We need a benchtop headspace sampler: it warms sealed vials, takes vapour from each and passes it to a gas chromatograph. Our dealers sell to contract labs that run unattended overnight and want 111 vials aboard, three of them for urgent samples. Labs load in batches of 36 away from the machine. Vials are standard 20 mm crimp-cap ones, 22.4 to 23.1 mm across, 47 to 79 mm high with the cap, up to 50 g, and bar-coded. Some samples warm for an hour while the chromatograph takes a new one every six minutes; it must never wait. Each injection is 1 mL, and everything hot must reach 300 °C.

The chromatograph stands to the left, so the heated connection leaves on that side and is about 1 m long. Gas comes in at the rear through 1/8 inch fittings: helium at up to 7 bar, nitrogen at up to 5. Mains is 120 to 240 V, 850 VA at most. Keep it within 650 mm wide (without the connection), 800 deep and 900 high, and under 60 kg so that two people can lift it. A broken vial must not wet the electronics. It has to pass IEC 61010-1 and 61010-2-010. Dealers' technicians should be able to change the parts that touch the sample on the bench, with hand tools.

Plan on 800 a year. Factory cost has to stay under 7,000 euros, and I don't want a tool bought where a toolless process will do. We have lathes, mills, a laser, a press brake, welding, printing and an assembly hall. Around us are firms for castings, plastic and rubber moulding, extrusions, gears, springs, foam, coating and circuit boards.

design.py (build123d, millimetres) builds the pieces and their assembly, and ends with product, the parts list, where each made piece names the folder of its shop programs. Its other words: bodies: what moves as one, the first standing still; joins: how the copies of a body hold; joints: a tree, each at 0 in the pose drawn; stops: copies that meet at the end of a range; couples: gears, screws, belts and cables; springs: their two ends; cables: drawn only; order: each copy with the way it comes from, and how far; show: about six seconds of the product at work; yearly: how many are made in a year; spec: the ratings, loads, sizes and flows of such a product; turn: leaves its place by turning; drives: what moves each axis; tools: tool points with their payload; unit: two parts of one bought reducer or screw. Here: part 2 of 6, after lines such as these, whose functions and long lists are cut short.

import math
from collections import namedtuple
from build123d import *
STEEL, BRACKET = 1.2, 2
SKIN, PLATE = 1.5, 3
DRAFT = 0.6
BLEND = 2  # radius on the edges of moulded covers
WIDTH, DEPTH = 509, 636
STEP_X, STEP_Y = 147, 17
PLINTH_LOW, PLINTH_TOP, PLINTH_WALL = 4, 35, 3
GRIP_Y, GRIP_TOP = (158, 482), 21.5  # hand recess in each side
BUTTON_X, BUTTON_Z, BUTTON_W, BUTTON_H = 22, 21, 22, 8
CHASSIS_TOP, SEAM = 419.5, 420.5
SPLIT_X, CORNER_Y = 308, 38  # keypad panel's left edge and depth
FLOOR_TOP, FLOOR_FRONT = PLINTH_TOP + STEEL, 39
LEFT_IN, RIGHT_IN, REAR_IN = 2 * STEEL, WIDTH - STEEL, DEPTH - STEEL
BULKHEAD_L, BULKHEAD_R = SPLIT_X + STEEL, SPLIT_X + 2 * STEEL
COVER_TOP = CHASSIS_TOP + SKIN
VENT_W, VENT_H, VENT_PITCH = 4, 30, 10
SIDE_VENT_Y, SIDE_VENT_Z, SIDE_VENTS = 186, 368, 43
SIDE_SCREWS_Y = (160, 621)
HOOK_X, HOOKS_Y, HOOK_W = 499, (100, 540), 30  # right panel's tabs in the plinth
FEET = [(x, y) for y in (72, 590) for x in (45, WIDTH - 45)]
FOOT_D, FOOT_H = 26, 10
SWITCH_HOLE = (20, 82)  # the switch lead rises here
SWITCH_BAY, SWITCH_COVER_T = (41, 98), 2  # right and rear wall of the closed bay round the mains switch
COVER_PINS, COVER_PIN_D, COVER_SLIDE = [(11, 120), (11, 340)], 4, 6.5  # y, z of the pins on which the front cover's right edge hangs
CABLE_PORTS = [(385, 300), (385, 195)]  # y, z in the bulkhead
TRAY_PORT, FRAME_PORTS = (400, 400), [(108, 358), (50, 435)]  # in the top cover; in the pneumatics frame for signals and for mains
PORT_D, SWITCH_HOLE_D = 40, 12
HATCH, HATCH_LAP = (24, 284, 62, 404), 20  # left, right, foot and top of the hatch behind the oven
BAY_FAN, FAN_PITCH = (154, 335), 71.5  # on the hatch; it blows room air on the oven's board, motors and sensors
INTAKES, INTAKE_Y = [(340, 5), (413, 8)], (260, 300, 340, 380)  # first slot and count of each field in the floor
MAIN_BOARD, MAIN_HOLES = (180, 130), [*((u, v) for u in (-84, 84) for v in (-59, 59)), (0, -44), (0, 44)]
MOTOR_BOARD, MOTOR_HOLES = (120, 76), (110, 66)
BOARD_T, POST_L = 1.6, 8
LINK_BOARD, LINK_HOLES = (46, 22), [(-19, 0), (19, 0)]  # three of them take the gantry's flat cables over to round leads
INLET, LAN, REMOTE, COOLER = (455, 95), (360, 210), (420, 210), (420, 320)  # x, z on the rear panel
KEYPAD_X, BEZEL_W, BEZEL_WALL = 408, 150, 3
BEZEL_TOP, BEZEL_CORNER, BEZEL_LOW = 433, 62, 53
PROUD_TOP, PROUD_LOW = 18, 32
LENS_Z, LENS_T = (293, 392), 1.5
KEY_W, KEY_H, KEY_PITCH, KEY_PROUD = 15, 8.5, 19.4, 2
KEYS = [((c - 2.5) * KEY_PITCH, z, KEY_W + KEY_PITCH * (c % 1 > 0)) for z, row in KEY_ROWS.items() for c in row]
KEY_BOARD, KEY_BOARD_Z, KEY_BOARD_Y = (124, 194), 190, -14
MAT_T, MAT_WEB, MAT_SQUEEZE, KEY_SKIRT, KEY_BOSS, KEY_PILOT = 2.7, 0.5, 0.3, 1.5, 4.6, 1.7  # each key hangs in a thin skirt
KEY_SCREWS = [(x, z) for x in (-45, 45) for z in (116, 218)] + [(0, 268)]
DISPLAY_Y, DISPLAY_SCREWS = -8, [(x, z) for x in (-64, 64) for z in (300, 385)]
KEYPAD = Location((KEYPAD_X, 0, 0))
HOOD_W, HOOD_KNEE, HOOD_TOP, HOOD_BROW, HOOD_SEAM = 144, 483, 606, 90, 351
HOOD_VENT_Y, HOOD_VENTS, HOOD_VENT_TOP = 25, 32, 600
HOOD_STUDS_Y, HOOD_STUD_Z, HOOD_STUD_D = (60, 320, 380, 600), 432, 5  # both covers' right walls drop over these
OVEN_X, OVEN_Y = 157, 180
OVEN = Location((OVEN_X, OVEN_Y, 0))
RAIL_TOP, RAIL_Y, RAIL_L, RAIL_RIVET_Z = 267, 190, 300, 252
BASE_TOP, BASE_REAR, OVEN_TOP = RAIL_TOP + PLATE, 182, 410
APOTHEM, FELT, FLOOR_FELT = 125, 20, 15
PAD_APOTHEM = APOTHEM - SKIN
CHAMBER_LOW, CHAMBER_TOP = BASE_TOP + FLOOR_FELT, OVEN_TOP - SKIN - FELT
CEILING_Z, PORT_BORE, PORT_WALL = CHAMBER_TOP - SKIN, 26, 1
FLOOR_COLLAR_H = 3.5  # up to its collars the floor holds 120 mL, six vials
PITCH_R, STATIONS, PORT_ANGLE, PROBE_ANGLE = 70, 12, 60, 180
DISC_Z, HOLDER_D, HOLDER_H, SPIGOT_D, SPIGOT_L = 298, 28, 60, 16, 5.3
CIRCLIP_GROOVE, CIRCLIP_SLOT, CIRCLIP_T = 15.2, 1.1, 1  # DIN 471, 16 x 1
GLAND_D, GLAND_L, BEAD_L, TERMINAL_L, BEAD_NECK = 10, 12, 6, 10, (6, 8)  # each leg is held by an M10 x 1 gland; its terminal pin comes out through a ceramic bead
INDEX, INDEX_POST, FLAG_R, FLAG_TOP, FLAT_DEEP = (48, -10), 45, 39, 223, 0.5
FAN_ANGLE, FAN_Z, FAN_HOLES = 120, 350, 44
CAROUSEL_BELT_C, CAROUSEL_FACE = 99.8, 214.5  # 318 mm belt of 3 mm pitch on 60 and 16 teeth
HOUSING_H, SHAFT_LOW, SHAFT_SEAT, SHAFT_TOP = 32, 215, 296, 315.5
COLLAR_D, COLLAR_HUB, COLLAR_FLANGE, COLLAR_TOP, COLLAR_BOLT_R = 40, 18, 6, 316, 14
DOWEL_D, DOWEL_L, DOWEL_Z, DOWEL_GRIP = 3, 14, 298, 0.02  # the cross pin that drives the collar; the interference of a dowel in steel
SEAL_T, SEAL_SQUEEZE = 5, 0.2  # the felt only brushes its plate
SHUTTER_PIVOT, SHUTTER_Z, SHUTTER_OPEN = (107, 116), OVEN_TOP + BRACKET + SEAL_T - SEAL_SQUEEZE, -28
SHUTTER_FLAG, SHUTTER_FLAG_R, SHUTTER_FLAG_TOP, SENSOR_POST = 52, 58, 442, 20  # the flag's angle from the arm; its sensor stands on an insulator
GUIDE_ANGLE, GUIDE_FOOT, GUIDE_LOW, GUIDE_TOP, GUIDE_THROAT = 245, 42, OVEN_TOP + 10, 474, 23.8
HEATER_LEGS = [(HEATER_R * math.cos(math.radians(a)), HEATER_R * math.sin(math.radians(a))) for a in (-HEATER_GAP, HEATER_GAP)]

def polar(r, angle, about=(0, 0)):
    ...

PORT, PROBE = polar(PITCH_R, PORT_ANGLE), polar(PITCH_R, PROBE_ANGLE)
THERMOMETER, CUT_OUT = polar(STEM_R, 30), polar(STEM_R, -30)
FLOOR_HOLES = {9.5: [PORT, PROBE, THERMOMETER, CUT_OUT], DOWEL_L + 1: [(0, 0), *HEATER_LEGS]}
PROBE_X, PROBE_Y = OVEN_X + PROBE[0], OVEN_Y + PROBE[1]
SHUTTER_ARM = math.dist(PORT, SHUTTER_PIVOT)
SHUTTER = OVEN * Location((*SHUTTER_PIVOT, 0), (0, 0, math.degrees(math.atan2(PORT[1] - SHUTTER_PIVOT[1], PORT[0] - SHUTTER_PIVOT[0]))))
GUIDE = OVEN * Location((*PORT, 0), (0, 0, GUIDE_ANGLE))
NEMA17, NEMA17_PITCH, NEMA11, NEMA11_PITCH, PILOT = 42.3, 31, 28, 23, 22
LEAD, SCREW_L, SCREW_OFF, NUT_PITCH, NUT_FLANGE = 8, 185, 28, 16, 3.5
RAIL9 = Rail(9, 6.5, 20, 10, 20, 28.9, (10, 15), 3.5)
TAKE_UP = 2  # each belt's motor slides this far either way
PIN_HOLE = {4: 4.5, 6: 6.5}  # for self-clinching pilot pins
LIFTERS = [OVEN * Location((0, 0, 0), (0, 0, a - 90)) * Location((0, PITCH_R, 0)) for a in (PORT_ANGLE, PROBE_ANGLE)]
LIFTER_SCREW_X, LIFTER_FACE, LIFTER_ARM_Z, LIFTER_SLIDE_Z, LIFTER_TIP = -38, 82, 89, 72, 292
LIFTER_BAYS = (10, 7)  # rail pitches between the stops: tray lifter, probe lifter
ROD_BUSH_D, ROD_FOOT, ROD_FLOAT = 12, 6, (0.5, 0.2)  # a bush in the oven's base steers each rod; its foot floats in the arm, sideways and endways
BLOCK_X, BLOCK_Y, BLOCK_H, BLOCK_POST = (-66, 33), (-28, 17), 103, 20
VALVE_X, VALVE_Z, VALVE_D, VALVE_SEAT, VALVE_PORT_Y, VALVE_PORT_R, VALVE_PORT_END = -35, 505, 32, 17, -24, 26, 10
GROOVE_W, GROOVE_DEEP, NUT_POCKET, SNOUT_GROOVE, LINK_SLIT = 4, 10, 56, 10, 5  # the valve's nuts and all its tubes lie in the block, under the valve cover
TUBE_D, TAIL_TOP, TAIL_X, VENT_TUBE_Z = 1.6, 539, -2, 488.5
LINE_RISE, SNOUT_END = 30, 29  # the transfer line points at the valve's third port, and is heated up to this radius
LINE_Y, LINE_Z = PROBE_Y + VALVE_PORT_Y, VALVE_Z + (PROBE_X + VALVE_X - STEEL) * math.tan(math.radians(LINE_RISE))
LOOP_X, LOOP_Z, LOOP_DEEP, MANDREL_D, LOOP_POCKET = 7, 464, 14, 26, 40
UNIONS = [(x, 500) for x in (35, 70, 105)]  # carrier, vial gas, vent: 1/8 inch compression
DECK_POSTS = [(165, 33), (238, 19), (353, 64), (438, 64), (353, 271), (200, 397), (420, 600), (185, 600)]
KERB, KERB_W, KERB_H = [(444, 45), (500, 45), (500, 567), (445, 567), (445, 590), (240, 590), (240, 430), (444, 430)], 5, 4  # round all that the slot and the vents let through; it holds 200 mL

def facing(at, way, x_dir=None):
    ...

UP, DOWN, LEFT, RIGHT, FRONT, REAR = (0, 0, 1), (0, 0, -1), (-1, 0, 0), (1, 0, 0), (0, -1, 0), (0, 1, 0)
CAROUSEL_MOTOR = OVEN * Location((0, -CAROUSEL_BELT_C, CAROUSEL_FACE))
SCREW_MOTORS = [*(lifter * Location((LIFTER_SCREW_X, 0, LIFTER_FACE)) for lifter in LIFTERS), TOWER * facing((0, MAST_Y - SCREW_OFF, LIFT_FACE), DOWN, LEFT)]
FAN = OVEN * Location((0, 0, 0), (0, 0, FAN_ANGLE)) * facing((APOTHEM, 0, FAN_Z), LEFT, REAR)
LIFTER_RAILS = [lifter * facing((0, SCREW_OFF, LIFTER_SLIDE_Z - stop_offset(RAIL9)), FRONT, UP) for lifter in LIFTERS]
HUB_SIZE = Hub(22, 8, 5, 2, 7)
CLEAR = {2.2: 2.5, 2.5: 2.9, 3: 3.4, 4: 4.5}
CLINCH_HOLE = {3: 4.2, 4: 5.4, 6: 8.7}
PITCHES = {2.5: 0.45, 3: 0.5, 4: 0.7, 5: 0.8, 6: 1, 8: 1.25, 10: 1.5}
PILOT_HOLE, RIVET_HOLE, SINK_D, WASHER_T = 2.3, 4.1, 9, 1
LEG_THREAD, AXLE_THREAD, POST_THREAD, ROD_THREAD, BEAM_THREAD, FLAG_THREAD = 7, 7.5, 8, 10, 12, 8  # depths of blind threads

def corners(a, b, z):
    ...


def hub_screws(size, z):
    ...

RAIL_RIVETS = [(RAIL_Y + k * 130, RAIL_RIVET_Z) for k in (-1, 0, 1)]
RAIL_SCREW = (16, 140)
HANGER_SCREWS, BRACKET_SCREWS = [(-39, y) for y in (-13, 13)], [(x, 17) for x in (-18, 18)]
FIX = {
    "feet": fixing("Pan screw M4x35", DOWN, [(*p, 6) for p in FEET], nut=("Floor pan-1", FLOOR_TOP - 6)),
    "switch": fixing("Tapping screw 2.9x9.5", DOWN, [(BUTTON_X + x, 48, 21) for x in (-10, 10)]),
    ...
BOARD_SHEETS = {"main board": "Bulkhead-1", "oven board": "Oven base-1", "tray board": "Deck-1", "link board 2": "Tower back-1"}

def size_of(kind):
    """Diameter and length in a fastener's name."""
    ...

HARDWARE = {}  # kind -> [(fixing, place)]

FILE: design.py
for key, group in FIX.items():
    for seat in group.places:
        HARDWARE.setdefault(group.kind, []).append((key, seat))
        if group.nut:
            HARDWARE.setdefault(f"Clinch nut M{size_of(group.kind)[0]:g}", []).append((key + " nuts", seat * Location((0, 0, -group.nut[1]), (180, 0, 0))))
        if key in BOARD_SHEETS:
            HARDWARE.setdefault("Board standoff", []).append((key + " nuts", seat * Location((0, 0, -BOARD_T - POST_L))))
HARDWARE["Clinch nut M4"] += [("deck posts nuts", facing((*p, CHASSIS_TOP), DOWN)) for p in DECK_POSTS]
HARDWARE["Clinch nut M6"] = [("oven probes nuts", OVEN * Location((*p, BASE_TOP))) for p in (THERMOMETER, CUT_OUT)]


# Features that many pieces share
CUT = Mode.SUBTRACT


def block(x0, x1, y0, y1, z0, z1, mode=Mode.ADD):
    with Locations(((x0 + x1) / 2, (y0 + y1) / 2, (z0 + z1) / 2)):
        Box(abs(x1 - x0), abs(y1 - y0), abs(z1 - z0), mode=mode)


def rods(points, way, d, length, mode=Mode.ADD, end_d=None):
    """Cylinders from each point along way; with end_d, drafted cones."""
    with Locations(*[facing(p, way) for p in points]):
        if end_d:
            Cone(d / 2, end_d / 2, length, align=(Align.CENTER, Align.CENTER, Align.MIN), mode=mode)
        else:
            Cylinder(d / 2, length, align=(Align.CENTER, Align.CENTER, Align.MIN), mode=mode)


def seats(*names, frame=Location()):
    return [frame.inverse() * place for name in names for place in FIX[name].places]


def holes(*names, d=None, frame=Location(), use="clear", length=None):
    """Holes along the named fasteners: "clear", "tap" (at the major diameter) or "clinch"."""
    for name in names:
        size, shank = size_of(FIX[name].kind)
        usual = RIVET_HOLE if "Rivet" in FIX[name].kind else {"clear": CLEAR.get(size, 3.4), "tap": size, "clinch": CLINCH_HOLE.get(size)}[use]
        with Locations(*seats(name, frame=frame)):
            Cylinder((d or usual) / 2, length or shank + 3, align=(Align.CENTER, Align.CENTER, Align.MAX), mode=CUT)


def blind_threads(points, way, d, deep, drilled=None):
    """Tapped holes that end in the tap drill's point."""
    core, drilled = d - PITCHES[d], drilled or deep + 3 * PITCHES[d]
    with Locations(*[facing(p, way) for p in points]):
        add(lathe_body([(0, 0), (d / 2, 0), (d / 2, deep), (core / 2, deep), (core / 2, drilled), (0, drilled + 0.3 * core)]), mode=CUT)


def blind_bore(points, way, d, deep):
    """Reamed holes that end in the pilot drill's point."""
    core = d - 0.2
    with Locations(*[facing(p, way) for p in points]):
        add(lathe_body([(0, 0), (d / 2, 0), (d / 2, deep + 0.8), (core / 2, deep + 0.8), (core / 2, deep + 1.5), (0, deep + 1.5 + 0.3 * core)]), mode=CUT)


def outline(points, inset=0, radius=0):
    with BuildSketch() as face:
        Polygon(*points, align=None)
        if inset:
            offset(amount=-inset, kind=Kind.INTERSECTION)
        if radius:
            fillet(face.vertices(), radius)
    return face.sketch


def box_outline(u0, u1, v0, v1, inset=0, radius=0):
    return outline([(u0 + inset, v0 + inset), (u1 - inset, v0 + inset), (u1 - inset, v1 - inset), (u0 + inset, v1 - inset)], radius=radius)


def prism(plane, sketch, start, end, mode=Mode.ADD, taper=0):
    """The sketch drawn from start to end along x (Plane.YZ), y (Plane.XZ) or the plane's normal; it narrows toward end."""
    way = Vector(REAR) if plane == Plane.XZ else plane.z_dir
    towards = way if end > start else -way
    faces = [face.moved(Location(way * start) * Location(plane)) for face in sketch.faces()]
    return extrude([face if face.normal_at().dot(towards) > 0 else -face for face in faces], abs(end - start), taper=taper, mode=mode)


def slots(plane, centres, w, h, start, end, radius=0):
    with BuildSketch() as field:
        with Locations(*centres):
            RectangleRounded(w, h, radius) if radius else Rectangle(w, h)
    prism(plane, field.sketch, start, end, CUT)


def take_up_slots(name, turn, frame=Location()):
    """Slots for the upright screws that hold a belt's motor."""
    with BuildSketch() as field:
        with Locations(*[p[:2] for p in positions(name, frame=frame)]):
            SlotOverall(CLEAR[4] + 2 * TAKE_UP, CLEAR[4], rotation=turn)
    head = positions(name, frame=frame)[0][2]
    prism(Plane.XY, field.sketch, head - PLATE, head + PLATE, CUT)


def folded(plane, points, start, end, t):
    """A strip of sheet bent along the line through the points; the metal lies to the line's left."""
    line = [Vector(*p) for p in points]
    ways = [(b - a).normalized() for a, b in zip(line, line[1:])]
    lefts = [Vector(-w.Y, w.X) for w in ways]
    far = [line[0] + lefts[0] * t, *(p + (a + b) * (t / (1 + a.dot(b))) for p, a, b in zip(line[1:], lefts, lefts[1:])), line[-1] + lefts[-1] * t]
    with BuildSketch() as section:
        Polygon(*line, *far[::-1], align=None)
        for near, other, a, b in zip(line[1:], far[1:], ways, ways[1:]):
            for corner, radius in zip((near, other), (2 * t, t) if a.cross(b).Z > 0 else (t, 2 * t)):
                fillet(min(section.vertices(), key=lambda v: (Vector(v) - corner).length), radius)
    prism(plane, section.sketch, start, end)


def flange(plane, points, start, end, t):
    """A folded strip whose first leg lies in a sheet already there, with a relief at each end of its bend."""
    corner, way = Vector(*points[1]), (Vector(*points[1]) - Vector(*points[0])).normalized()
    left, back = Vector(-way.Y, way.X) * t, corner - way * 2.6 * t
    prism(plane, outline([back, corner + way * t, corner + way * t + left, back + left]), start - t, end + t, CUT)
    folded(plane, points, start, end, t)


def lathe_body(points):
    """The solid whose half section about z runs through the (radius, z) points."""
    with BuildPart() as body:
        with BuildSketch(Plane.XZ):
            Polygon(*points, align=None)
        revolve(axis=Axis.Z)
    return body.part


def hexagon(apothem):
    return outline([polar(apothem / math.cos(math.pi / 6), 30 + 60 * k) for k in range(6)])


def hex_prism(across, z0, z1, mode=Mode.ADD):
    prism(Plane.XY, hexagon(across / 2), z0, z1, mode)


def motor_holes(centre, z0, t, pitch=NEMA17_PITCH, d=3.4, turn=0):
    rods([(*centre, z0)], UP, PILOT + 0.2, t, CUT)
    rods([(*polar(pitch / math.sqrt(2), turn + a, centre), z0) for a in (45, 135, 225, 315)], UP, d, t, CUT)


def positions(*names, frame=Location()):
    return [tuple(place.position) for place in seats(*names, frame=frame)]


# Cabinet
FOOTPRINT = [(0, STEP_Y), (STEP_X, STEP_Y), (STEP_X, 0), (WIDTH, 0), (WIDTH, DEPTH), (0, DEPTH)]
PLINTH_UNDER = PLINTH_TOP - PLINTH_WALL


def plinth_room(low):
    with BuildPart() as room:
        prism(Plane.XY, outline(FOOTPRINT, PLINTH_WALL), low, PLINTH_UNDER, taper=DRAFT)
    return room.part


def make_plinth():
    with BuildPart() as plinth:
        prism(Plane.XY, outline(FOOTPRINT, radius=BLEND), PLINTH_LOW, PLINTH_TOP, taper=DRAFT)
        add(plinth_room(PLINTH_LOW), mode=CUT)
        low, high = GRIP_Y
        prism(Plane.YZ, outline([(low - 0.3, 0), (high + 0.3, 0), (high, GRIP_TOP), (low, GRIP_TOP)]), -1, WIDTH + 1, CUT)
        for y, side in ((low - 0.3, -1), (high + 0.3, 1)):  # the recess's end walls run across as ribs
            prism(Plane.YZ, outline([(y + side * 0.4, PLINTH_LOW), (y + side * 2, PLINTH_LOW), (y + side * 2.4, PLINTH_UNDER + 1), (y, PLINTH_UNDER + 1)]), 2, WIDTH - 2)
        for x in (110, 230, 400):
            prism(Plane.XZ, outline([(x - 0.8, 22), (x + 0.8, 22), (x + 1, PLINTH_UNDER + 1), (x - 1, PLINTH_UNDER + 1)]), 2 + STEP_Y * (x < STEP_X), DEPTH - 2)
        (right, rear), lid = SWITCH_BAY, FOOT_H + SWITCH_COVER_T
        for wall in ((right - 0.2, right + 2.2, STEP_Y + 1, rear + 2.2), (1, right + 2.2, rear - 0.2, rear + 2.2)):
            prism(Plane.XY, box_outline(*wall), PLINTH_UNDER + 1, lid, taper=DRAFT)
        posts = [(x, y, lid) for x, y, _ in positions("switch cover")]
        rods(posts, UP, 6.4, PLINTH_UNDER - lid, end_d=6.9)
        rods(posts, UP, PILOT_HOLE + 0.1, PLINTH_UNDER - lid, CUT, end_d=PILOT_HOLE - 0.3)
        feet, tall = [(*p, FOOT_H) for p in FEET], PLINTH_UNDER - FOOT_H
        rods(feet, UP, 24, tall, end_d=24.5)
        rods(feet, UP, 20.6, tall, CUT, end_d=20.1)
        rods(feet, UP, 9, tall, end_d=9.5)
        rods(feet, UP, 5, PLINTH_TOP - FOOT_H, CUT, end_d=4.5)
        bosses = [(x, y, 23) for x, y, _ in positions("switch", "keypad foot")]
        rods(bosses, UP, 6, PLINTH_UNDER - 23, end_d=6.3)
        rods(bosses, UP, PILOT_HOLE + 0.1, PLINTH_TOP - 23, CUT, end_d=PILOT_HOLE - 0.15)
        rods([(x, y, PLINTH_UNDER) for x, y, _ in positions("bulkhead foot", "transformer")], UP, 12, PLINTH_WALL, CUT)
        rods([(*SWITCH_HOLE, PLINTH_UNDER)], UP, SWITCH_HOLE_D + 6, PLINTH_WALL, CUT)
        for first, count in INTAKES:
            wide = count * VENT_PITCH
            slots(Plane.XY, [(first + (wide - VENT_PITCH) / 2, y) for y in INTAKE_Y], wide, VENT_H + 2, PLINTH_UNDER, PLINTH_TOP, 2)
        slots(Plane.XY, [(HOOK_X + STEEL / 2, y) for y in HOOKS_Y], 2, HOOK_W + 1, PLINTH_UNDER, PLINTH_TOP)
        slots(Plane.XZ, [(BUTTON_X, BUTTON_Z)], BUTTON_W + 0.6, BUTTON_H + 0.6, STEP_Y - 1, STEP_Y + 4, 1)
        slots(Plane.XZ, [(BUTTON_X + 12, BUTTON_Z)], 50, 12, STEP_Y - 1, STEP_Y + 0.7, 1)
        slots(Plane.XZ, [(459, 17)], 69, 13, -1, 0.6, 1)  # seat of the type label
    return plinth.part


def make_switch_cover():
    """It shuts the switch and its cores in from below"""
    right, rear = SWITCH_BAY
    with BuildPart() as cover:
        prism(Plane.XY, box_outline(PLINTH_WALL + 0.3, right + 2, STEP_Y + PLINTH_WALL + 0.3, rear + 2, radius=1), FOOT_H, FOOT_H + SWITCH_COVER_T)
        rods([(*FEET[0], FOOT_H)], UP, FOOT_D + 0.4, SWITCH_COVER_T, CUT)
        with Locations(*seats("switch cover")):
            Cylinder(1.6, SWITCH_COVER_T, align=(Align.CENTER, Align.CENTER, Align.MAX), mode=CUT)
    return cover.part


def make_floor_pan():
    with BuildPart() as pan:
        folded(Plane.XZ, [(LEFT_IN, 56), (LEFT_IN, PLINTH_TOP), (496, PLINTH_TOP), (496, 50)], 46, 607, STEEL)
        block(6, 492, FLOOR_FRONT, 630, PLINTH_TOP, FLOOR_TOP)
        folded(Plane.YZ, [(600, PLINTH_TOP), (REAR_IN, PLINTH_TOP), (REAR_IN, 56)], 8, 490, STEEL)
        holes("left seam", "rear seam", "bulkhead foot")
        holes("feet", "transformer", use="clinch")
        rods([(*SWITCH_HOLE, PLINTH_TOP)], UP, SWITCH_HOLE_D, STEEL, CUT)
        slots(Plane.XY, [(first + k * VENT_PITCH, y) for first, count in INTAKES for k in range(count) for y in INTAKE_Y], VENT_W, VENT_H, PLINTH_TOP, FLOOR_TOP)
    return pan.part


def make_left_wall():
    with BuildPart() as wall:
        folded(Plane.XZ, [(22, CHASSIS_TOP), (STEEL, CHASSIS_TOP), (STEEL, PLINTH_TOP)], 46, 607, STEEL)
        block(STEEL, LEFT_IN, 22, DEPTH, PLINTH_TOP, CHASSIS_TOP - 2 * STEEL)
        holes("left seam", "corner seam", "left rail")
        holes("front cover", "frame left", use="clinch")
        slots(Plane.XY, [(22, y) for _, y, _ in positions("oven left")], 20, 14, CHASSIS_TOP - STEEL, CHASSIS_TOP, 2)  # the driver reaches the oven's screws through these
    return wall.part


def fan_grille(centre, y):
    slots(Plane.XZ, [(centre[0] + k * 7, centre[1] + s * 17) for k in range(-4, 5) for s in (-1, 1)], VENT_W, VENT_H, y, y + STEEL)


def make_rear_panel():
    with BuildPart() as panel:
        folded(Plane.XY, [(RIGHT_IN, 610), (RIGHT_IN, DEPTH), (LEFT_IN, DEPTH), (LEFT_IN, 610)], PLINTH_TOP, CHASSIS_TOP - 2 * STEEL, STEEL)
        folded(Plane.YZ, [(DEPTH, 400), (DEPTH, CHASSIS_TOP), (615, CHASSIS_TOP)], 24, 445, STEEL)
        holes("rear seam", "corner seam", "bulkhead rear", "sockets", "cooler")
        holes("right rear", "top rear", "frame rear", "inlet", "earth", "rear earth", "hatch", use="clinch")
        slots(Plane.XZ, [INLET], 28, 32, REAR_IN, DEPTH, 2)
        slots(Plane.XZ, [LAN, REMOTE], 17, 15, REAR_IN, DEPTH, 1)
        fan_grille(COOLER, REAR_IN)
        prism(Plane.XZ, box_outline(*HATCH, HATCH_LAP, 3), REAR_IN, DEPTH, CUT)
    return panel.part


def make_rear_hatch():
    with BuildPart() as hatch:
        prism(Plane.XZ, box_outline(*HATCH, radius=4), DEPTH, DEPTH + STEEL)
        holes("hatch", "bay fan")
        fan_grille(BAY_FAN, DEPTH)
        slots(Plane.XZ, [(49 + k * VENT_PITCH, z) for k in range(22) for z in (110, 145)], VENT_W, VENT_H, DEPTH, DEPTH + STEEL)
    return hatch.part


def make_bulkhead():
    with BuildPart() as wall:
        folded(Plane.XZ, [(331, CHASSIS_TOP), (BULKHEAD_L, CHASSIS_TOP), (BULKHEAD_L, FLOOR_TOP), (331, FLOOR_TOP)], 42, 610, STEEL)
        block(BULKHEAD_L, BULKHEAD_R, 20, 630, FLOOR_TOP + 4, CHASSIS_TOP - 4)
        folded(Plane.XY, [(BULKHEAD_R, 600), (BULKHEAD_R, REAR_IN), (289, REAR_IN)], 62, 395, STEEL)
        holes("bulkhead foot", "bulkhead rear", "keypad seam", "right rail", "supply")
        holes("top middle", "relays", "fuses", "contactor", "bulkhead earth", use="clinch")
        holes("main board", use="clinch", length=12)
        rods([(BULKHEAD_L, *p) for p in CABLE_PORTS], RIGHT, PORT_D, STEEL, CUT)
    return wall.part


def make_oven_rail():
    """Its origin is on the wall, in the middle of its top edge."""
    with BuildPart() as rail:
        folded(Plane.XZ, [(26, 0), (0, 0), (0, -26)], -RAIL_L / 2, RAIL_L / 2, BRACKET)
        rods([(0, y - RAIL_Y, z - RAIL_TOP) for y, z in RAIL_RIVETS], RIGHT, RIVET_HOLE, BRACKET, CUT)
        rods([(RAIL_SCREW[0], s * RAIL_SCREW[1], 0) for s in (-1, 1)], DOWN, CLINCH_HOLE[4], BRACKET, CUT)
    return rail.part


def make_front_cover():
    low, right = PLINTH_TOP + 0.5, SPLIT_X - 1
    with BuildPart() as cover:
        folded(Plane.XY, [(0, 44), (0, STEP_Y), (STEP_X, STEP_Y), (STEP_X, 0), (right, 0), (right, 20)], low, CHASSIS_TOP, STEEL)
        for y, x0, x1 in ((STEP_Y, 6 + COVER_SLIDE, STEP_X - 6), (0, STEP_X + 6, right - 6)):
            flange(Plane.YZ, [(y + STEEL, 400), (y + STEEL, CHASSIS_TOP - STEEL), (y + 13, CHASSIS_TOP - STEEL)], x0, x1, STEEL)
            flange(Plane.YZ, [(y, 60), (y, low), (y + 13, low)], x0, x1, STEEL)
        holes("front cover")
        rods([(right, *p) for p in COVER_PINS], LEFT, COVER_PIN_D + 0.3, STEEL, CUT)
    return cover.part


def make_keypad_panel():
    with BuildPart() as panel:
        folded(Plane.XY, [(SPLIT_X, CORNER_Y), (SPLIT_X, 0), (WIDTH, 0), (WIDTH, CORNER_Y)], PLINTH_TOP, CHASSIS_TOP, STEEL)
        flange(Plane.YZ, [(STEEL, 412), (STEEL, CHASSIS_TOP - STEEL), (20, CHASSIS_TOP - STEEL)], SPLIT_X + 6, WIDTH - 6, STEEL)
        flange(Plane.YZ, [(0, 60), (0, PLINTH_TOP), (31, PLINTH_TOP)], SPLIT_X + 6, WIDTH - 6, STEEL)
        holes("keypad seam", "keypad foot", "bezel")
        holes("top front", use="clinch", length=5)
        rods([(SPLIT_X, *p) for p in COVER_PINS], RIGHT, PIN_HOLE[COVER_PIN_D], STEEL, CUT)
        slots(Plane.XZ, [(KEYPAD_X, 280)], 80, 70, 0, STEEL, 6)
    return panel.part


def make_right_panel():
    low = PLINTH_TOP + 0.3
    with BuildPart() as panel:
        folded(Plane.XY, [(WIDTH - 13, CORNER_Y + 1), (WIDTH, CORNER_Y + 1), (WIDTH, DEPTH)], low + 3, CHASSIS_TOP - 12, STEEL)
        block(RIGHT_IN, WIDTH, CORNER_Y + 4, DEPTH, low + 2 * STEEL, SEAM)
        block(RIGHT_IN, WIDTH, 609, DEPTH, low, 60)
        folded(Plane.XZ, [(HOOK_X + 2 * STEEL, low), (WIDTH, low), (WIDTH, 60)], CORNER_Y + 5, 607, STEEL)
        for y in HOOKS_Y:
            folded(Plane.XZ, [(HOOK_X + STEEL, 27), (HOOK_X + STEEL, low), (WIDTH - 3, low)], y - HOOK_W / 2, y + HOOK_W / 2, STEEL)
        holes("right front", "right rear")
        slots(Plane.YZ, [(SIDE_VENT_Y + k * VENT_PITCH, SIDE_VENT_Z) for k in range(SIDE_VENTS)], VENT_W, VENT_H, RIGHT_IN, WIDTH)
    return panel.part


def make_top_cover():
    edge, front, y = RIGHT_IN - 2 * SKIN, 372, SIDE_SCREWS_Y[0]
    with BuildPart() as cover:
        prism(Plane.XY, outline([(150, 10), (edge, 10), (edge, KERB[2][1]), (450, KERB[2][1]), (450, 632), (150, 632), (150, front + 2 * SKIN), (299, front + 2 * SKIN), (299, 42), (150, 42)]),
              CHASSIS_TOP, COVER_TOP)
        folded(Plane.YZ, [(4, CHASSIS_TOP + 24), (4, CHASSIS_TOP), (20, CHASSIS_TOP)], 150, edge, SKIN)  # this beam carries the deck's front left corner
        folded(Plane.XZ, [(RIGHT_IN, 400), (RIGHT_IN, COVER_TOP), (490, COVER_TOP)], 50, KERB[2][1], SKIN)
        block(RIGHT_IN - SKIN, RIGHT_IN, y - 12, y + 12, SIDE_VENT_Z - 10, 402)
        folded(Plane.YZ, [(390, COVER_TOP), (front, COVER_TOP), (front, 402)], 150, 294, SKIN)
        block(294, 297, front, front + 6, CHASSIS_TOP, COVER_TOP, CUT)
        holes("top middle", "top rear", "top front")
        holes("right front", use="clinch")
        rods([(*p, CHASSIS_TOP) for p in DECK_POSTS], UP, CLINCH_HOLE[4], SKIN, CUT)
        rods([(*TRAY_PORT, CHASSIS_TOP)], UP, PORT_D, SKIN, CUT)
    return cover.part


# Keypad, about its middle on the panel
def proud(z):
    """How far the bezel's face stands from the panel."""
    return PROUD_TOP + (PROUD_LOW - PROUD_TOP) * (BEZEL_TOP - z) / (BEZEL_TOP - BEZEL_CORNER)


def bezel_body(inset):
    half = BEZEL_W / 2 - inset
    with BuildSketch() as face:
        with BuildLine():
            Polyline((-half, BEZEL_CORNER + inset), (-half, BEZEL_TOP - inset), (half, BEZEL_TOP - inset), (half, BEZEL_CORNER + inset))
            ThreePointArc((half, BEZEL_CORNER + inset), (0, BEZEL_LOW + inset), (-half, BEZEL_CORNER + inset))
        make_face()
    with BuildPart() as body:
        prism(Plane.XZ, face.sketch, 0, -36, taper=1)
        prism(Plane.YZ, outline([(inset - proud(0), 0), (inset - proud(450), 450), (-50, 450), (-50, 0)]), -80, 80, CUT)
        if inset < BLEND:
            fillet(body.edges().filter_by(lambda edge: edge.center().Y < -1), BLEND - inset)
    return body.part


def lens_band(play=0):
    low, high = LENS_Z[0] + play, LENS_Z[1] - play
    with BuildPart() as band:
        prism(Plane.YZ, outline([(0, low + 0.3), (0, high - 0.3), (-40, high + 0.3), (-40, low - 0.3)]), -90, 90)
    return band.part


def key_field(play):
    with BuildSketch() as field:
        for x, z, w in KEYS:
            with Locations((x, z)):
                RectangleRounded(w + 2 * play, KEY_H + 2 * play, 1.5 + play)
    return field.sketch


def make_bezel():
    board = KEY_BOARD_Y - BOARD_T
    with BuildPart() as bezel:
        add(bezel_body(0))
        add(lens_band(), mode=CUT)
        add(bezel_body(LENS_T))
        add(bezel_body(BEZEL_WALL), mode=CUT)
        prism(Plane.XZ, key_field(0.3), -10, -40, CUT)
        slots(Plane.XZ, [(0, 343)], 116, 78, -10, -40, 3)
        shoulders = [(x, board - MAT_T + MAT_SQUEEZE, z, 6.6, 0) for x, z in KEY_SCREWS]  # they press the mat on the board
        bosses = [*((x, 0, z, 5.6, PILOT_HOLE) for x, _, z in positions("bezel", frame=KEYPAD)), *((x, board, z, KEY_BOSS, KEY_PILOT) for x, z in KEY_SCREWS),
                  *((x, DISPLAY_Y - BOARD_T, z, KEY_BOSS, KEY_PILOT) for x, z in DISPLAY_SCREWS)]
        for x, y, z, d, pilot in shoulders + bosses:
            tall = proud(z) + y - 2.4
            rods([(x, y, z)], FRONT, d, tall, end_d=d + 0.02 * tall)
            if pilot:
                rods([(x, y, z)], FRONT, pilot + 0.05, min(tall, 24), CUT, end_d=pilot + 0.05 - 0.018 * min(tall, 24))
    return bezel.part


def make_display_window():
    with BuildPart() as lens:
        add(bezel_body(0))
        add(bezel_body(LENS_T), mode=CUT)
        add(lens_band(0.2), mode=Mode.INTERSECT)
    return lens.part


def make_key_mat():
    back = KEY_BOARD_Y - BOARD_T
    (w, h), z = KEY_BOARD, KEY_BOARD_Z
    with BuildPart() as mat:
        prism(Plane.XZ, key_field(0), back, -40)
        prism(Plane.YZ, outline([(-KEY_PROUD - proud(0), 0), (-KEY_PROUD - proud(450), 450), (-50, 450), (-50, 0)]), -80, 80, CUT)
        prism(Plane.XZ, box_outline(-w / 2, w / 2, z - h / 2, z + h / 2, radius=3), back, back - MAT_T)
        prism(Plane.XZ, key_field(KEY_SKIRT), back, back - MAT_T + MAT_WEB, CUT)  # room for the switches
        rods([(x, back, z) for x, z in KEY_SCREWS], FRONT, KEY_BOSS + 0.3, MAT_T, CUT)
    return mat.part

def bare_board(size, screws, hole=3.2):
    with BuildPart() as board:
        with BuildSketch():
            Rectangle(*size)
            with Locations(*[p[:2] for p in screws]):
                Circle(hole / 2, mode=CUT)
        extrude(amount=BOARD_T)
    return board.part


def make_key_board():
    return bare_board(KEY_BOARD, [(x, z - KEY_BOARD_Z) for x, z in KEY_SCREWS], CLEAR[2.2])


def make_main_board():
    return bare_board(MAIN_BOARD, MAIN_HOLES)


def make_motor_board():
    return bare_board(MOTOR_BOARD, corners(*MOTOR_HOLES, 0))


def make_tray_board():
    return bare_board(MOTOR_BOARD, corners(*MOTOR_HOLES, 0))


def make_link_board():
    return bare_board(LINK_BOARD, LINK_HOLES)


# Pneumatics housing
def brow(y):
    """Height of the sloping face."""
    return HOOD_KNEE + (HOOD_TOP - HOOD_KNEE) * (y - STEP_Y) / (HOOD_BROW - STEP_Y)


HOOD_LOW, HOOD_PLAY = SEAM + 0.5, 0.3
FRAME_RIGHT = HOOD_W - STEEL - HOOD_PLAY
HOOD_SECTION = [(HOOD_W, HOOD_LOW), (HOOD_W, HOOD_TOP), (0, HOOD_TOP), (0, HOOD_TOP - 24)]


def stud_slots(places):
    slots(Plane.YZ, [(y, HOOD_STUD_Z - 10) for y in places], HOOD_STUD_D + 0.6, 26, HOOD_W - STEEL, HOOD_W, 2.5)


def make_pneumatics_front_cover():
    side, top = HOOD_W - STEEL, HOOD_TOP - 3
    with BuildPart() as cover:
        folded(Plane.YZ, [(120, HOOD_TOP), (HOOD_BROW, HOOD_TOP), (STEP_Y, HOOD_KNEE), (STEP_Y, HOOD_LOW)], 0, side - 0.3, STEEL)
        slope = math.degrees(math.atan2(HOOD_TOP - HOOD_KNEE, HOOD_BROW - STEP_Y))
        below = polar(-4, slope, (HOOD_BROW, HOOD_TOP))
        relief = outline([polar(3, slope + 90, below), polar(3, slope - 90, below), (121, top - 2), (121, HOOD_TOP + 2), (HOOD_BROW - 5, HOOD_TOP + 2)])
        for x0, x1 in ((0, 2 * STEEL + 0.3), (side - STEEL - 0.3, HOOD_W)):
            prism(Plane.YZ, relief, x0, x1, CUT)
        folded(Plane.XZ, HOOD_SECTION, HOOD_BROW + 2, HOOD_SEAM - 0.3, STEEL)
        prism(Plane.YZ, outline([(STEP_Y, HOOD_LOW), (100, HOOD_LOW), (100, top), (HOOD_BROW - 2, top), (STEP_Y, HOOD_KNEE)]), side, HOOD_W)
        with BuildSketch(mode=Mode.PRIVATE) as vents:
            for y in range(HOOD_VENT_Y, HOOD_VENT_Y + HOOD_VENTS * VENT_PITCH, VENT_PITCH):
                a, b = y - VENT_W / 2, y + VENT_W / 2
                if y > HOOD_BROW:
                    Polygon((a, HOOD_VENT_TOP - VENT_H), (b, HOOD_VENT_TOP - VENT_H), (b, HOOD_VENT_TOP), (a, HOOD_VENT_TOP), align=None)
                else:  # these follow the slope
                    low = max(brow(y) - 46, HOOD_KNEE - 1)
                    Polygon((a, low), (b, low), (b, brow(b) - 7), (a, brow(a) - 7), align=None)
        prism(Plane.YZ, vents.sketch, side, HOOD_W, CUT)
        holes("hood front")
        stud_slots(HOOD_STUDS_Y[:2])
    return cover.part


def make_pneumatics_rear_cover():
    with BuildPart() as cover:
        folded(Plane.XZ, HOOD_SECTION, HOOD_SEAM + 0.3, DEPTH, STEEL)
        holes("hood rear")
        stud_slots(HOOD_STUDS_Y[2:])
    return cover.part


def make_pneumatics_frame():
    top, right = HOOD_TOP - 4, FRAME_RIGHT
    with BuildPart() as frame:
        folded(Plane.XZ, [(STEEL, 470), (STEEL, CHASSIS_TOP), (right, CHASSIS_TOP), (right, 440)], 22, DEPTH - 3, STEEL)
        prism(Plane.YZ, outline([(STEP_Y + 2, CHASSIS_TOP + 3), (DEPTH, CHASSIS_TOP + 3), (DEPTH, top), (HOOD_BROW, top), (STEP_Y + 2, HOOD_KNEE - 1)]), STEEL, LEFT_IN)
        folded(Plane.YZ, [(620, CHASSIS_TOP), (DEPTH, CHASSIS_TOP), (DEPTH, top)], 4, right - 3, STEEL)
        holes("frame left", "frame rear", "frame post", "block", "actuator foot", "manifolds")
        holes("hood front", "hood rear", "line", "frame earth", use="clinch")
        rods([(PROBE_X, PROBE_Y, CHASSIS_TOP)], UP, 32, STEEL, CUT)
        rods([(0, LINE_Y, LINE_Z)], RIGHT, 30, 3, CUT)
        rods([(right, y, HOOD_STUD_Z) for y in HOOD_STUDS_Y], LEFT, RIVET_HOLE, STEEL, CUT)
        rods([(x, DEPTH, z) for x, z in UNIONS], FRONT, 8.3, STEEL, CUT)
        rods([(*p, CHASSIS_TOP) for p in FRAME_PORTS], UP, PORT_D, STEEL, CUT)
    return frame.part


# Oven, carousel, shutter and lifters
LIFTER_SCREWS = [tuple((OVEN.inverse() * motor).position)[:2] for motor in SCREW_MOTORS[:2]]


def make_oven_base():
    with BuildPart() as base:
        block(8 - OVEN_X, 304 - OVEN_X, 26 - OVEN_Y, BASE_REAR - 2 * PLATE, RAIL_TOP, BASE_TOP)
        folded(Plane.YZ, [(150, RAIL_TOP), (BASE_REAR, RAIL_TOP), (BASE_REAR, 365)], -70, 70, PLATE)
        holes("oven left", "oven right", frame=OVEN)
        holes("housing", "skin", "carousel hanger", "masts", "oven earth", use="clinch", frame=OVEN)
        holes("oven board", use="clinch", frame=OVEN, length=12)
        for points, d in (([(0, 0)], 18), ([PORT, PROBE], ROD_BUSH_D), (LIFTER_SCREWS, 12), (HEATER_LEGS, GLAND_D + 0.5), ([THERMOMETER, CUT_OUT], CLINCH_HOLE[6]), ([INDEX], 3)):
            rods([(*p, RAIL_TOP) for p in points], UP, d, PLATE, CUT)
    return base.part


def half_hexagon(apothem, gap):
    """Three sides, anticlockwise from the front corner to the rear one."""
    r = apothem / math.cos(math.pi / 6)
    return [polar(gap, 30, (0, -r)), polar(r, -30), polar(r, 30), polar(gap, -30, (0, r))]


def radial(angle):
    """The upright plane through the oven's axis; its x points out along the angle."""
    return Plane(origin=(0, 0, 0), x_dir=(*polar(1, angle), 0), z_dir=(*polar(1, angle - 90), 0))


def make_oven_skin(fan=False):
    frame = OVEN * Location((0, 0, 0), (0, 0, 180 * fan))
    with BuildPart() as skin:
        folded(Plane.XY, half_hexagon(APOTHEM, 1), BASE_TOP, OVEN_TOP - 2 * SKIN, SKIN)
        for angle in (-60, 60):
            flange(radial(angle), [(PAD_APOTHEM, 290), (PAD_APOTHEM, BASE_TOP), (APOTHEM + 18, BASE_TOP)], -12, 12, SKIN)
        holes("skin", frame=frame)
        holes(*(("lid left", "fan") if fan else ("lid",)), use="clinch", frame=frame)
        if fan:
            with Locations(frame.inverse() * FAN):
                Cylinder(6, 10, mode=CUT)
    return skin.part


def make_oven_fan_skin():
    return make_oven_skin(fan=True)


def make_oven_liner():
    with BuildPart() as liner:
        folded(Plane.XY, half_hexagon(PAD_APOTHEM - FELT, 0.9), CHAMBER_LOW + SKIN, CEILING_Z, SKIN)
        rods([(*polar(95, FAN_ANGLE - 180), FAN_Z)], (*polar(1, FAN_ANGLE - 180), 0), 8, 15, CUT)
    return liner.part


FLOOR_APOTHEM = PAD_APOTHEM - FELT - 0.1


def make_oven_floor():
    """Seal-welded to the liner, it is the bottom of a tub that holds what a broken vial spills; each hole has a drawn collar."""
    with BuildPart() as floor:
        prism(Plane.XY, hexagon(FLOOR_APOTHEM), CHAMBER_LOW, CHAMBER_LOW + SKIN)
        for d, points in FLOOR_HOLES.items():
            rods([(*p, CHAMBER_LOW) for p in points], UP, d + SKIN, SKIN + FLOOR_COLLAR_H)
            rods([(*p, CHAMBER_LOW) for p in points], UP, d, SKIN + FLOOR_COLLAR_H, CUT)
    return floor.part


def make_oven_ceiling():
    """It lies on the liner, between the wall pads, and carries the roof pad."""
    with BuildPart() as ceiling:
        prism(Plane.XY, hexagon(FLOOR_APOTHEM), CEILING_Z, CHAMBER_TOP)
        rods([(*PORT, CEILING_Z)], UP, PORT_BORE + 2 * PORT_WALL + 0.1, SKIN, CUT)
        rods([(*PROBE, CEILING_Z)], UP, 32, SKIN, CUT)
    return ceiling.part


PORT_SLEEVE_L = FELT + SKIN - 1  # it ends short of the oven's top, which stays cool


def make_port_sleeve():
    """It keeps the vials off the roof pad."""
    return ring(PORT_BORE, PORT_BORE + 2 * PORT_WALL, 0, PORT_SLEEVE_L)


def make_floor_pad():
    with BuildPart() as pad:
        prism(Plane.XY, hexagon(PAD_APOTHEM - 0.3), BASE_TOP, CHAMBER_LOW)
        clear = [(0, 0), PORT, PROBE, *HEATER_LEGS, THERMOMETER, CUT_OUT, INDEX]
        rods([(*p, BASE_TOP) for p in clear], UP, 17, FLOOR_FELT, CUT)
    return pad.part


def make_roof_pad():
    with BuildPart() as pad:
        prism(Plane.XY, hexagon(PAD_APOTHEM - 0.3), CHAMBER_TOP, CHAMBER_TOP + FELT)
        rods([(*PORT, CHAMBER_TOP)], UP, PORT_BORE + 2 * PORT_WALL + 0.4, FELT, CUT)
        rods([(*PROBE, CHAMBER_TOP)], UP, 31, FELT, CUT)
    return pad.part


def make_wall_pad(fan=False):
    """It stands on the face that looks along +x."""
    with BuildPart() as pad:
        block(PAD_APOTHEM - FELT, PAD_APOTHEM, -59, 59, CHAMBER_LOW, CHAMBER_TOP)
        if fan:
            rods([(PAD_APOTHEM, 0, FAN_Z)], LEFT, 16, FELT, CUT)
    return pad.part


def make_fan_pad():
    return make_wall_pad(fan=True)


def make_oven_top():
    with BuildPart() as top:
        prism(Plane.XY, hexagon(APOTHEM - SKIN), OVEN_TOP - SKIN, OVEN_TOP)
        for angle in range(0, 360, 60):
            folded(radial(angle), [(APOTHEM + SKIN, OVEN_TOP - 19), (APOTHEM + SKIN, OVEN_TOP), (APOTHEM - 10, OVEN_TOP)], -65, 65, SKIN)
        holes("lid", "lid left", frame=OVEN)
        holes("shutter plate", "frame post", "guide", "shutter sensor", use="clinch", frame=OVEN)
        rods([(*PORT, OVEN_TOP)], DOWN, PORT_BORE, SKIN, CUT)
        rods([(*PROBE, OVEN_TOP)], DOWN, 33, SKIN, CUT)
    return top.part


def make_shutter_plate():
    with BuildPart() as plate:
        prism(Plane.XY, outline([(12, 2), (132, 2), (136, 60), (136, 146), (60, 146), (-4, 112), (-4, 16)], radius=4), OVEN_TOP, OVEN_TOP + BRACKET)
        motor_holes(SHUTTER_PIVOT, OVEN_TOP, BRACKET, turn=60)
        holes("shutter plate", "guide", "shutter sensor", frame=OVEN)
        rods([(*PORT, OVEN_TOP)], UP, 25, BRACKET, CUT)
    return plate.part


def make_shutter():
    """Its origin is on the pivot, with the arm along x; the upturned finger is the sensor's flag."""
    with BuildPart() as shutter:
        with BuildSketch(Plane.XY.offset(SHUTTER_Z)):
            Circle(13)
            with Locations((SHUTTER_ARM, 0)):
                Circle(18)
            Polygon((0, -12), (SHUTTER_ARM, -12), (SHUTTER_ARM, 12), (0, 12), align=None)
            Circle(3, mode=CUT)
        extrude(amount=BRACKET)
        folded(radial(SHUTTER_FLAG), [(6, SHUTTER_Z), (SHUTTER_FLAG_R, SHUTTER_Z), (SHUTTER_FLAG_R, SHUTTER_FLAG_TOP)], -5, 5, BRACKET)
        holes("shutter", frame=SHUTTER)
    return shutter.part


def make_shutter_seal():
    with BuildPart() as seal:
        rods([(0, 0, 0)], UP, 34, SEAL_T)
    return seal.part


def hub_profile(size):
    r, bore, h = size.d / 2, size.bore / 2, size.high
    return [(bore, 0), (r, 0), (r, h - 0.5), (r - 0.5, h), (bore + 0.4, h), (bore, h - 0.4)]


def make_shutter_hub():
    with BuildPart() as hub:
        add(lathe_body(hub_profile(HUB_SIZE)))
        rods(hub_screws(HUB_SIZE, 0), UP, 3, HUB_SIZE.high, CUT)
        rods([(0, 0, HUB_SIZE.high / 2)], RIGHT, 3, HUB_SIZE.d, CUT)
    return hub.part


COLLAR_SLOT, COLLAR_SLOT_TOP = DOWEL_D + 0.05, DOWEL_Z + 2
COLLAR = [(4, SHAFT_SEAT), (COLLAR_HUB / 2 - 0.35, SHAFT_SEAT), (COLLAR_HUB / 2 - 0.05, SHAFT_SEAT + 0.3), (COLLAR_HUB / 2 - 0.05, DISC_Z + PLATE), (COLLAR_D / 2, DISC_Z + PLATE),
          (COLLAR_D / 2, DISC_Z + PLATE + COLLAR_FLANGE), (COLLAR_HUB / 2, DISC_Z + PLATE + COLLAR_FLANGE), (COLLAR_HUB / 2, COLLAR_TOP - 0.5), (COLLAR_HUB / 2 - 0.5, COLLAR_TOP), (4, COLLAR_TOP)]


def make_carousel_collar():
    """It stands on the shaft's shoulder, straddles the cross pin and is screwed down from above."""
    with BuildPart() as collar:
        add(lathe_body(COLLAR))
        block(-COLLAR_SLOT / 2, COLLAR_SLOT / 2, -COLLAR_HUB, COLLAR_HUB, SHAFT_SEAT, COLLAR_SLOT_TOP, CUT)
        holes("collar", use="tap", frame=OVEN)
    return collar.part


GUIDE_NECK = GUIDE_TOP - 4


def make_vial_guide():
    """Its origin is on the port's axis, with the foot along x."""
    tall, feet = GUIDE_TOP - GUIDE_LOW, [(x, y, OVEN_TOP + BRACKET) for x, y, _ in positions("guide", frame=GUIDE)]
    with BuildPart() as guide:
        rods([(0, 0, GUIDE_LOW)], UP, 32, tall, end_d=30.8)
        prism(Plane.XY, box_outline(0, GUIDE_FOOT + 8, -15, 15, radius=4), GUIDE_LOW, GUIDE_LOW + 2)
        rods(feet, UP, 9, GUIDE_LOW - OVEN_TOP - BRACKET, end_d=9.3)
        rods(feet, UP, 4.5, 10, CUT)
        add(lathe_body([(0, GUIDE_LOW), (12.5, GUIDE_LOW), (GUIDE_THROAT / 2, GUIDE_NECK), (14, GUIDE_TOP), (0, GUIDE_TOP)]), mode=CUT)
    return guide.part


def make_carousel_disc():
    with BuildPart() as disc:
        with BuildSketch(Plane.XY.offset(DISC_Z)):
            Circle(PITCH_R + HOLDER_D / 2)
            Circle(COLLAR_HUB / 2, mode=CUT)
            with PolarLocations(PITCH_R, STATIONS):
                Circle(SPIGOT_D / 2, mode=CUT)
            with PolarLocations(39, 6):  # the air circulates through these
                Circle(13, mode=CUT)
        extrude(amount=PLATE)
        holes("collar", frame=OVEN)
    return disc.part


HOLDER = [(6, -SPIGOT_L), (7.7, -SPIGOT_L), (8.02, 0.3 - SPIGOT_L), (8.02, 0), (HOLDER_D / 2, 0), (HOLDER_D / 2, HOLDER_H), (13, HOLDER_H), (12, HOLDER_H - 2), (12, 3), (6, 3)]
CAROUSEL_SHAFT = [(0, SHAFT_LOW), (3.5, SHAFT_LOW), (4, SHAFT_LOW + 0.5), (4, RAIL_TOP), (5.5, RAIL_TOP), (5.5, SHAFT_SEAT), (3.98, SHAFT_SEAT), (3.98, SHAFT_TOP - 0.5), (3.5, SHAFT_TOP), (0, SHAFT_TOP)]
SHAFT_FLAT = (4 - FLAT_DEEP, SHAFT_LOW, SHAFT_LOW + 10)  # for the pulley's set screw: from the axis, from and to
HOUSING = [(9, -HOUSING_H), (15, -HOUSING_H), (15, -5), (26, -5), (26, 0), (11.5, 0), (11, -0.5), (11, 2 - HOUSING_H), (9, 2 - HOUSING_H)]  # seats two 608 bearings
BEARING_SPACER = [(9.5, 0), (10.9, 0), (10.9, 16), (9.5, 16)]
LIFTER_ROD_L = LIFTER_TIP - LIFTER_ARM_Z - BRACKET


def make_vial_holder():
    with BuildPart() as holder:
        add(lathe_body(HOLDER))
        add(ring(CIRCLIP_GROOVE, HOLDER_D, -PLATE - CIRCLIP_SLOT, -PLATE), mode=CUT)
    return holder.part


def make_carousel_shaft():
    with BuildPart() as shaft:
        add(lathe_body(CAROUSEL_SHAFT))
        blind_threads([(0, 0, SHAFT_LOW)], UP, 3, FLAG_THREAD)
        blind_threads([(0, 0, SHAFT_TOP)], DOWN, 4, ROD_THREAD)
        block(SHAFT_FLAT[0], 6, -5, 5, *SHAFT_FLAT[1:], CUT)
        rods([(0, -6, DOWEL_Z)], REAR, DOWEL_D - DOWEL_GRIP, 12, CUT)
    return shaft.part


def make_index_flag():
    """Its upturned end faces the carousel's sensor when the first station is at the port."""
    with BuildPart() as flag:
        folded(Plane.XZ, [(-7, SHAFT_LOW - SKIN), (FLAG_R, SHAFT_LOW - SKIN), (FLAG_R, FLAG_TOP)], -5, 5, SKIN)
        holes("flag", frame=OVEN)
    return flag.part


def make_bearing_housing():
    with BuildPart() as housing:
        add(lathe_body(HOUSING))
        holes("housing", frame=OVEN * Location((0, 0, RAIL_TOP)))
    return housing.part


def make_bearing_spacer():
    return lathe_body(BEARING_SPACER)


def hanger(drop):
    """Hangs a NEMA 17 motor under a plate; its origin is the middle of the motor's face."""
    with BuildPart() as bracket:
        folded(Plane.XZ, [(-48, drop - BRACKET), (-29, drop - BRACKET), (-29, 0), (22, 0)], -22, 22, BRACKET)
        motor_holes((0, 0), 0, BRACKET)
    return bracket.part


def make_carousel_hanger():
    with BuildPart() as bracket:
        add(hanger(RAIL_TOP - CAROUSEL_FACE))
        take_up_slots("carousel hanger", 90, CAROUSEL_MOTOR)
    return bracket.part


def make_motor_bracket():
    with BuildPart() as bracket:
        folded(Plane.YZ, [(-22, 0), (SCREW_OFF, 0), (SCREW_OFF, 24)], -25, 25, BRACKET)
        motor_holes((0, 0), 0, BRACKET)
        rods([(x, SCREW_OFF, z) for x, z in BRACKET_SCREWS], FRONT, CLINCH_HOLE[4], BRACKET, CUT)
        block(-11, 11, SCREW_OFF - BRACKET, SCREW_OFF, 12, 24, CUT)  # the tower's rail passes here
    return bracket.part


def make_lifter_mast():
    with BuildPart() as mast:
        folded(Plane.YZ, [(SCREW_OFF + PLATE, 46), (SCREW_OFF + PLATE, RAIL_TOP - PLATE), (SCREW_OFF + 22, RAIL_TOP - PLATE)], -63, 30, PLATE)
        holes("motor bracket 1", "masts", frame=LIFTERS[0])
        holes("lifter rails", "sensors", use="tap", frame=LIFTERS[0])
        rods([(0, SCREW_OFF, LIFTER_RAILS[0].position.Z + k * RAIL9.pitch) for k in (0, *LIFTER_BAYS)], REAR, 3, PLATE, CUT)  # for the stop bolts of either lifter
        slots(Plane.XZ, [(LIFTER_SCREW_X + 2, 180)], 30, 120, SCREW_OFF, SCREW_OFF + PLATE, 8)
    return mast.part


def make_lifter_arm():
    face, top = SCREW_OFF - RAIL9.top, LIFTER_ARM_Z + BRACKET
    with BuildPart() as arm:
        folded(Plane.YZ, [(face, LIFTER_SLIDE_Z - 10), (face, top), (-12, top)], -12, 12, BRACKET)
        block(LIFTER_SCREW_X - 13, 0, -12, 12, LIFTER_ARM_Z, top)
        holes("slides", "lifter nuts", frame=LIFTERS[0], length=4)
        rods([(0, 0, top)], DOWN, ROD_FOOT + 2 * ROD_FLOAT[0], BRACKET, CUT)
        rods([(LIFTER_SCREW_X, 0, top)], DOWN, 10.4, BRACKET, CUT)
    return arm.part


ROD_SPIGOT, ROD_CUP = BRACKET + ROD_FLOAT[1], 3  # a round-bottomed vial centres itself in the cup
LIFTER_ROD = [(0, -ROD_SPIGOT), (ROD_FOOT / 2, -ROD_SPIGOT), (ROD_FOOT / 2, 0), (4, 0), (4, LIFTER_ROD_L - 0.5), (3.5, LIFTER_ROD_L), (ROD_CUP, LIFTER_ROD_L), (0, LIFTER_ROD_L - ROD_CUP)]


def make_lifter_rod():
    with BuildPart() as rod:
        add(lathe_body(LIFTER_ROD))
        blind_threads([(0, 0, -ROD_SPIGOT)], UP, 4, ROD_THREAD)
    return rod.part


# Sampling block and gas modules
def on_ray(angle, x=None, z=None):
    """Where the line out of the valve's port at this angle reaches x or z."""
    slope = math.tan(math.radians(angle))
    return (x, VALVE_Z + (x - VALVE_X) * slope) if z is None else (VALVE_X + (z - VALVE_Z) / slope, z)


HUB, LINK_TURN, COIL_LOW = (VALVE_X, VALVE_Z), on_ray(30, x=0), LOOP_Z - MANDREL_D / 2 - TUBE_D
TUBE_WAYS = {  # x, z of the corners, from the valve outward
    "upper tail": [HUB, (VALVE_X, TAIL_TOP - 4), (VALVE_X + 4, TAIL_TOP), (VALVE_X + 16, TAIL_TOP), (TAIL_X, VALVE_Z + 10), (TAIL_X, LOOP_Z + MANDREL_D / 2 + 1)],
    "lower tail": [HUB, (VALVE_X, COIL_LOW + 4), (VALVE_X + 4, COIL_LOW), (TAIL_X + 1, COIL_LOW)], "link": [HUB, LINK_TURN], "carrier": [HUB, on_ray(210, x=BLOCK_X[0] - 3)],
    "vial gas": [HUB, on_ray(330, z=VENT_TUBE_Z), (BLOCK_X[1] + 5, VENT_TUBE_Z)], "snout": [HUB, on_ray(180 - LINE_RISE, x=BLOCK_X[0] - 4)]}
GROOVES = [(way, SNOUT_GROOVE if name == "snout" else GROOVE_W) for name, way in TUBE_WAYS.items()]
SLIT_FLOOR = LINK_TURN[1] - TUBE_D / 2
